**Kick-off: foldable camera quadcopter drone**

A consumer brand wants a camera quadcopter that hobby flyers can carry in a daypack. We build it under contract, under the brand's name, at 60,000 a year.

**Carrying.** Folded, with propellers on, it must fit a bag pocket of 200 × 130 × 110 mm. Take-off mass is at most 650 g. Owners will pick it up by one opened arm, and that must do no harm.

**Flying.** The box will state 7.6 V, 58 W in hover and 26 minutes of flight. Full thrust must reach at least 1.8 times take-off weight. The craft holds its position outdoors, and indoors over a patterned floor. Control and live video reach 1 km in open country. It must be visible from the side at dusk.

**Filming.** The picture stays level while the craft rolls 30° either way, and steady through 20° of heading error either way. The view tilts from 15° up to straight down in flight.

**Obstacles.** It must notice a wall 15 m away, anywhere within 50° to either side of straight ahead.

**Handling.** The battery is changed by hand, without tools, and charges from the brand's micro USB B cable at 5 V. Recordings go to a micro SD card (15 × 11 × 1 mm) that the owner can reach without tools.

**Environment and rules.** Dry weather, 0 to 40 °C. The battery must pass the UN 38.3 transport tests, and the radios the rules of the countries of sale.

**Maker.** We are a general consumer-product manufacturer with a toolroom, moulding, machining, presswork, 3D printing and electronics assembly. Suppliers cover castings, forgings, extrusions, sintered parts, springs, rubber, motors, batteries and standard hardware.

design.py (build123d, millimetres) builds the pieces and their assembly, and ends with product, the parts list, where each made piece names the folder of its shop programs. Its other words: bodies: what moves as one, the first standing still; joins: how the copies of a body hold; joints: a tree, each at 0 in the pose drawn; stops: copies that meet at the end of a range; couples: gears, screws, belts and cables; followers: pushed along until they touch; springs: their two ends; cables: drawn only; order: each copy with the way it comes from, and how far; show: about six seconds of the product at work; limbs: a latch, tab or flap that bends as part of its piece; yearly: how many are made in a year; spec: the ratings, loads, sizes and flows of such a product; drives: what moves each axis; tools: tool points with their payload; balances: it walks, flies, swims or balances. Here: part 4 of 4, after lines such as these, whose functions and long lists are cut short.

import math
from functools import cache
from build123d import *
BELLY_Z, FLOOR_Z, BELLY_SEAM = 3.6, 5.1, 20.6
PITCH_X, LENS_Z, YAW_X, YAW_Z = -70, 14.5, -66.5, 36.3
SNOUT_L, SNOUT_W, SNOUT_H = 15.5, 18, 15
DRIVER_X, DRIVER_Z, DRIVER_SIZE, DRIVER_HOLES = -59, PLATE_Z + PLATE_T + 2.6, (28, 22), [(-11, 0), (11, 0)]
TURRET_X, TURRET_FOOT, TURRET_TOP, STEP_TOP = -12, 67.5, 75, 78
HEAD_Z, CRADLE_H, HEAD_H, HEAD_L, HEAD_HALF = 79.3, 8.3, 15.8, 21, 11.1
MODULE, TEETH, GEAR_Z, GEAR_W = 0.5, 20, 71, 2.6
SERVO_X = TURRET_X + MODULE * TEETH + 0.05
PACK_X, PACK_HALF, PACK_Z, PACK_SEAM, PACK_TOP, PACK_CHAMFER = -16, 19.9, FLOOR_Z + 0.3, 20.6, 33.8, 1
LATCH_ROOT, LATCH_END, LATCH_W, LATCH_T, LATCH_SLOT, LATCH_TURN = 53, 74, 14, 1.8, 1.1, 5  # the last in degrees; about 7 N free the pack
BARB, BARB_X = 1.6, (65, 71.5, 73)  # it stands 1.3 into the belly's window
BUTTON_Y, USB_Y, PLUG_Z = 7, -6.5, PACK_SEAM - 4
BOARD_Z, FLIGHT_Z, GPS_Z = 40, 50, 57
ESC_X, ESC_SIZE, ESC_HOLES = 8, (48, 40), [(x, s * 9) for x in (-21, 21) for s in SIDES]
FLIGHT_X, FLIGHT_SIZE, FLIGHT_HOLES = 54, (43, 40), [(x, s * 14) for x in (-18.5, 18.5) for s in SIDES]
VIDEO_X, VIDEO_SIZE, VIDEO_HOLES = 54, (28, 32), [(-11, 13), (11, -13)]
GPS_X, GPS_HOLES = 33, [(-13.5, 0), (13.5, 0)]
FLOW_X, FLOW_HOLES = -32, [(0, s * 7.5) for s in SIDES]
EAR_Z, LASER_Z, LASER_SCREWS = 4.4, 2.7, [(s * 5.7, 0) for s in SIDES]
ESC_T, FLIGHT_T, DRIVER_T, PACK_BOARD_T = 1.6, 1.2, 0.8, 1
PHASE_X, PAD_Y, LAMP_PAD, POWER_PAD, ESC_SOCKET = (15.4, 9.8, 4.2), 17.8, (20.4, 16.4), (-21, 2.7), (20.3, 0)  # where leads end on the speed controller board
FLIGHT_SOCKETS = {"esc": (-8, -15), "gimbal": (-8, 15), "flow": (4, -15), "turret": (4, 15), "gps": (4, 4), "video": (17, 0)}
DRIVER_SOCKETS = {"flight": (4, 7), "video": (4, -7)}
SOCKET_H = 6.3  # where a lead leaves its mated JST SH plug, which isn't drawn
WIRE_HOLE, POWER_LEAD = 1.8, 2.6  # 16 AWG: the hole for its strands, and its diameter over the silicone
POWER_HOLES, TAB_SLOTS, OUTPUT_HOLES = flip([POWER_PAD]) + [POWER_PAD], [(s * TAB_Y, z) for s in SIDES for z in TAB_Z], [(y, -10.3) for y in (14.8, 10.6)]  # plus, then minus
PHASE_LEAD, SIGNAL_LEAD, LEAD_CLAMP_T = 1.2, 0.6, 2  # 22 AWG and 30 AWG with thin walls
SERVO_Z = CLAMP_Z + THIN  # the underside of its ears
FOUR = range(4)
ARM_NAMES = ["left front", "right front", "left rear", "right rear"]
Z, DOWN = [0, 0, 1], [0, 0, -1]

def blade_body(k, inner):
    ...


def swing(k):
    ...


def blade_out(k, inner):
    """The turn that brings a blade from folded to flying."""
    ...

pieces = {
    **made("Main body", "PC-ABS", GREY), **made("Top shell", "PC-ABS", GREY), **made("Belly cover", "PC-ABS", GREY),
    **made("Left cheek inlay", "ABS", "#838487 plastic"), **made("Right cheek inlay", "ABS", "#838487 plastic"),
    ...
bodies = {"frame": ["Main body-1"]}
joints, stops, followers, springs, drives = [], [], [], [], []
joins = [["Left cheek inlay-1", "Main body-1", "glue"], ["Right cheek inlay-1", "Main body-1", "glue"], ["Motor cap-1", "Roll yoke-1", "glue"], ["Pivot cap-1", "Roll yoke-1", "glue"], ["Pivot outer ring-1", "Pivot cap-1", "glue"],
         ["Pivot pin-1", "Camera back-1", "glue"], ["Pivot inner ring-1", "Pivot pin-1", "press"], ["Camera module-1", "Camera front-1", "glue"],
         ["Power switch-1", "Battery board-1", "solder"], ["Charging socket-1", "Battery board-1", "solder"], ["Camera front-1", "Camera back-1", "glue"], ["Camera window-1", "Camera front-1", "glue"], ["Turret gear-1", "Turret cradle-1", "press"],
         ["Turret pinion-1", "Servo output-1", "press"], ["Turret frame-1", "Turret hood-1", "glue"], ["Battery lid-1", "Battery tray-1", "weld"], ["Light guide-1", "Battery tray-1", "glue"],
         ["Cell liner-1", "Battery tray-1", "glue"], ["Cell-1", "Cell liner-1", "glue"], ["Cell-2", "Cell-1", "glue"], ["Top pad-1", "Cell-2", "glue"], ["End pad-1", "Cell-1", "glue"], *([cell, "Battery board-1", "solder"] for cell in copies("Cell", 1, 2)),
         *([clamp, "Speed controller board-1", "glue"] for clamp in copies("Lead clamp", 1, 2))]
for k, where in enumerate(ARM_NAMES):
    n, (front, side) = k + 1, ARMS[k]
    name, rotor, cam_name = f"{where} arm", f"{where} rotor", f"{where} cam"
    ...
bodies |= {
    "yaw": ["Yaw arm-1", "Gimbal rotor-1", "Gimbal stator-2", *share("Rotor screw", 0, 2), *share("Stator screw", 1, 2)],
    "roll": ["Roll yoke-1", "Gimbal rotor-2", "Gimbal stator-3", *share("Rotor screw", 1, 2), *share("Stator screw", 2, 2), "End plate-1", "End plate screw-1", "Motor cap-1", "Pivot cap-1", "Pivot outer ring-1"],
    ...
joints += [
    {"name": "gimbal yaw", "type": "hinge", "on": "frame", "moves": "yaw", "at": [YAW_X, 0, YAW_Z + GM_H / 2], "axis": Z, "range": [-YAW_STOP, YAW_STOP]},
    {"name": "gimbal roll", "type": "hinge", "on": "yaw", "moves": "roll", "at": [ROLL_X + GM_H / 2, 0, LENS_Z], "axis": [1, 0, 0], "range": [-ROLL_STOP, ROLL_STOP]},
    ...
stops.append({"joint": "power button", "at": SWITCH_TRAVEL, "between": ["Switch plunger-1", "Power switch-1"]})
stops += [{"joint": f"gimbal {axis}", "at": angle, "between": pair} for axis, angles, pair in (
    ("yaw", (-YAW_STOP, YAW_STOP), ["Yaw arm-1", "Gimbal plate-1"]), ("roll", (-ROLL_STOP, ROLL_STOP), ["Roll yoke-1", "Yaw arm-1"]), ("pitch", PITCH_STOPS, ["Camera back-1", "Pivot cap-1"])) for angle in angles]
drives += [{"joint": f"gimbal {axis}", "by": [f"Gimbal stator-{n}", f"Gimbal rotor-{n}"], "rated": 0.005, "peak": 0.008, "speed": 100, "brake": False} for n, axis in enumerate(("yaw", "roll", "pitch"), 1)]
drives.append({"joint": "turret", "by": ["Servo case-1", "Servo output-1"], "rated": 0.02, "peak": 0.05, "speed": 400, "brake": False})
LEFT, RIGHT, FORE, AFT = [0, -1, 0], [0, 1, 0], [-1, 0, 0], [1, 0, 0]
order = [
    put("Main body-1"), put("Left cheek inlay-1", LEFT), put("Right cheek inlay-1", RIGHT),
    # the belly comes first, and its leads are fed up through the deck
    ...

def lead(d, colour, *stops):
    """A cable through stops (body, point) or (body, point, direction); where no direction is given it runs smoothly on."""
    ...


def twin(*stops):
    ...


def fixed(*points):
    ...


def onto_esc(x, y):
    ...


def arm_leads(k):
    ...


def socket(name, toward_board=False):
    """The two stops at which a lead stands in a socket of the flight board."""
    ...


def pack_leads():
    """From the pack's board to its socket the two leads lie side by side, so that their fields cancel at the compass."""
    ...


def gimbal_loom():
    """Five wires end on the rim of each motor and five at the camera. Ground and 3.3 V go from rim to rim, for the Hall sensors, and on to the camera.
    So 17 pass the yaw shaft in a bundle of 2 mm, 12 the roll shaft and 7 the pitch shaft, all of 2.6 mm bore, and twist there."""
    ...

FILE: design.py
# Supply: the pack gives 7.6 V, 9 A in hover and 25 A at most. Its board has a 30 A fuse, opens at about 100 A in a short circuit, and switches it; taking the pack out stops everything.
#   7.6 V, 25 A: pack > blade connector > two 16 AWG leads > speed controller board > three leads to each rotor motor, 3 A in hover and 6 A at most, and a twin lead to each lamp board
#   7.6 V, 1.5 A: speed controller board > 8-way ribbon > flight board > 6-way ribbon > gimbal board > 22-way loom > the three gimbal motors, 0.3 A each
#   5 V, 1.2 A: the flight board's converter > servo, laser module, satellite module, flow camera and video module, each on a lead of its own
#   3.3 V, 0.2 A: the gimbal board's converter > its processor, and by one pair of the loom the Hall sensors of the yaw, roll and pitch motor and the camera, whose video goes on to the video module and the right leg's antenna
#   3.3 V: a regulator on each other board feeds its processors and sensors; the flight board's also the radio and its amplifier, with the left leg's antenna
cables = [
    *(cable for k in FOUR for cable in arm_leads(k)),
    *(lead(POWER_LEAD, colour, ("frame", (PACK_X - 7.6, y, PLUG_Z), FORE), ("frame", (PACK_X - 15.6, y, PLUG_Z + 8), Z), ("frame", (PACK_X - 15.6, y, 43.7), Z),
           ("frame", (PACK_X - 6.3, y, 53), AFT), *onto_esc(x, y)) for (x, y), colour in zip(POWER_HOLES, ("red", "black"))),
    *twin(("frame", (ESC_X + ESC_SOCKET[0], 0, BOARD_Z + ESC_T + SOCKET_H), Z), *fixed((28, -5, 52.2), (32, -13.5, 55.5), (42, -15, 60.8)), *socket("esc", True)),
    *twin(*socket("gimbal"), *fixed((42, 14.6, 60.8), (14, 13, 57), (-12, 7, 55.5), (-28, 4, 57), (-50, 6, 59.4)), ("frame", (DRIVER_X + DRIVER_SOCKETS["flight"][0], DRIVER_SOCKETS["flight"][1], DRIVER_Z + DRIVER_T + SOCKET_H), DOWN)),
    lead(0.6, "black", ("frame", (DRIVER_X + DRIVER_SOCKETS["video"][0], DRIVER_SOCKETS["video"][1], DRIVER_Z + DRIVER_T + SOCKET_H), Z), *fixed((-50, -6, 59.4), (-28, -5, 57), (-10, -7, 53), (20, -8, 48.5), (33, -7, 45)), ("frame", (VIDEO_X - 12, -4, BOARD_Z + 2), AFT)),
    *twin(*socket("gps"), ("frame", (FLIGHT_X + FLIGHT_SOCKETS["gps"][0] - 2.6, 4, 60.6), FORE), ("frame", (GPS_X + 16, 5, GPS_Z + 0.5), FORE)),
    *twin(*socket("turret"), *fixed((54, 13.5, 61.4), (30, 13.4, 61.4), (17, 12.6, 57)), ("frame", (SERVO_X + 12, 2, SERVO_Z - 8), FORE)),
    *(lead(SIGNAL_LEAD, colour, *socket("turret"), *fixed((54, 14.5 + y, 62.2), (24, 14 + y, 62.2), (4, 9 + y, 59), (-8, 6.4 + y, 56.5)), ("frame", (TURRET_X - 0.4, y, 61.5), Z), ("frame", (TURRET_X, y, 68), Z), ("turret", (TURRET_X, y, GEAR_Z + 3), Z),
           ("turret", (TURRET_X, y, HEAD_Z + LASER_Z), Z)) for y, colour in ((-0.6, "red"), (0, "white"), (0.6, "black"))),
    *twin(*socket("video"), ("frame", (74.3, 0, 61), AFT), ("frame", (77.6, 0, 57.6), DOWN), ("frame", (77.6, 0, 46), DOWN), ("frame", (VIDEO_X + 12, 0, BOARD_Z + 2), FORE)),
    *twin(*socket("flow"), *fixed((54, -14, 62), (24, -13, 61), (-8, -9, 55), (-25, -7, 53)), ("frame", (FLOW_X - 2, 0, 44), DOWN), ("frame", (FLOW_X - 2, 0, 30), DOWN), ("frame", (FLOW_X - 2, 0, FLOOR_Z + 6), DOWN)),
    *gimbal_loom(),
    *pack_leads(),
]

SPIN = lambda turns: {f"{where} rotor": 360 * turns for where in ARM_NAMES}
show = [
    {"move": {f"{ARM_NAMES[k]} arm": swing(k) for k in (0, 1)}, "seconds": 0.9},
    {"move": {f"{ARM_NAMES[k]} arm": swing(k) for k in (2, 3)}, "seconds": 0.9},
    {"move": {blade_body(k, inner): blade_out(k, inner) for k in FOUR for inner in (0, 1)}, "seconds": 0.6},
    {"move": {**SPIN(2), "turret": 60, "gimbal yaw": 20, "gimbal pitch": 15}, "seconds": 1.2, "steady": True},
    {"move": {**SPIN(5), "turret": -60, "gimbal yaw": -20, "gimbal pitch": -30}, "seconds": 1.4, "steady": True},
    {"move": {**SPIN(8), "turret": 0, "gimbal yaw": 0, "gimbal roll": 12, "gimbal pitch": 0}, "seconds": 1.2, "steady": True},
]

product = {
    "name": "Folding camera quadcopter with laser obstacle turret", "yearly": 60000, "pieces": pieces, "bodies": bodies, "joins": joins, "joints": joints, "stops": stops, "followers": followers, "springs": springs,
    "couples": [{"follows": "servo", "drive": "turret", "ratio": -1, "between": ["Turret pinion-1", "Turret gear-1"]}],
    "limbs": [{"name": "catch", "of": "Battery tray-1", "box": [[LATCH_ROOT, -LATCH_W / 2 - 0.4, PACK_Z - BARB - 0.2], [LATCH_END + 0.4, LATCH_W / 2 + 0.4, PACK_Z + LATCH_T + 0.2]], "at": [LATCH_ROOT, 0, PACK_Z + LATCH_T / 2], "axis": [0, -1, 0], "range": [0, LATCH_TURN]}],
    "drives": drives, "tools": [{"on": "Camera front-1", "at": [PITCH_X - SNOUT_L, 0, LENS_Z], "payload_kg": 0}], "balances": True, "cables": cables, "order": order, "show": show,
    "spec": {"grams": 550, "size": [174, None, None], "volts": 7.6, "watts": 58, "run_hours": 0.43},
}
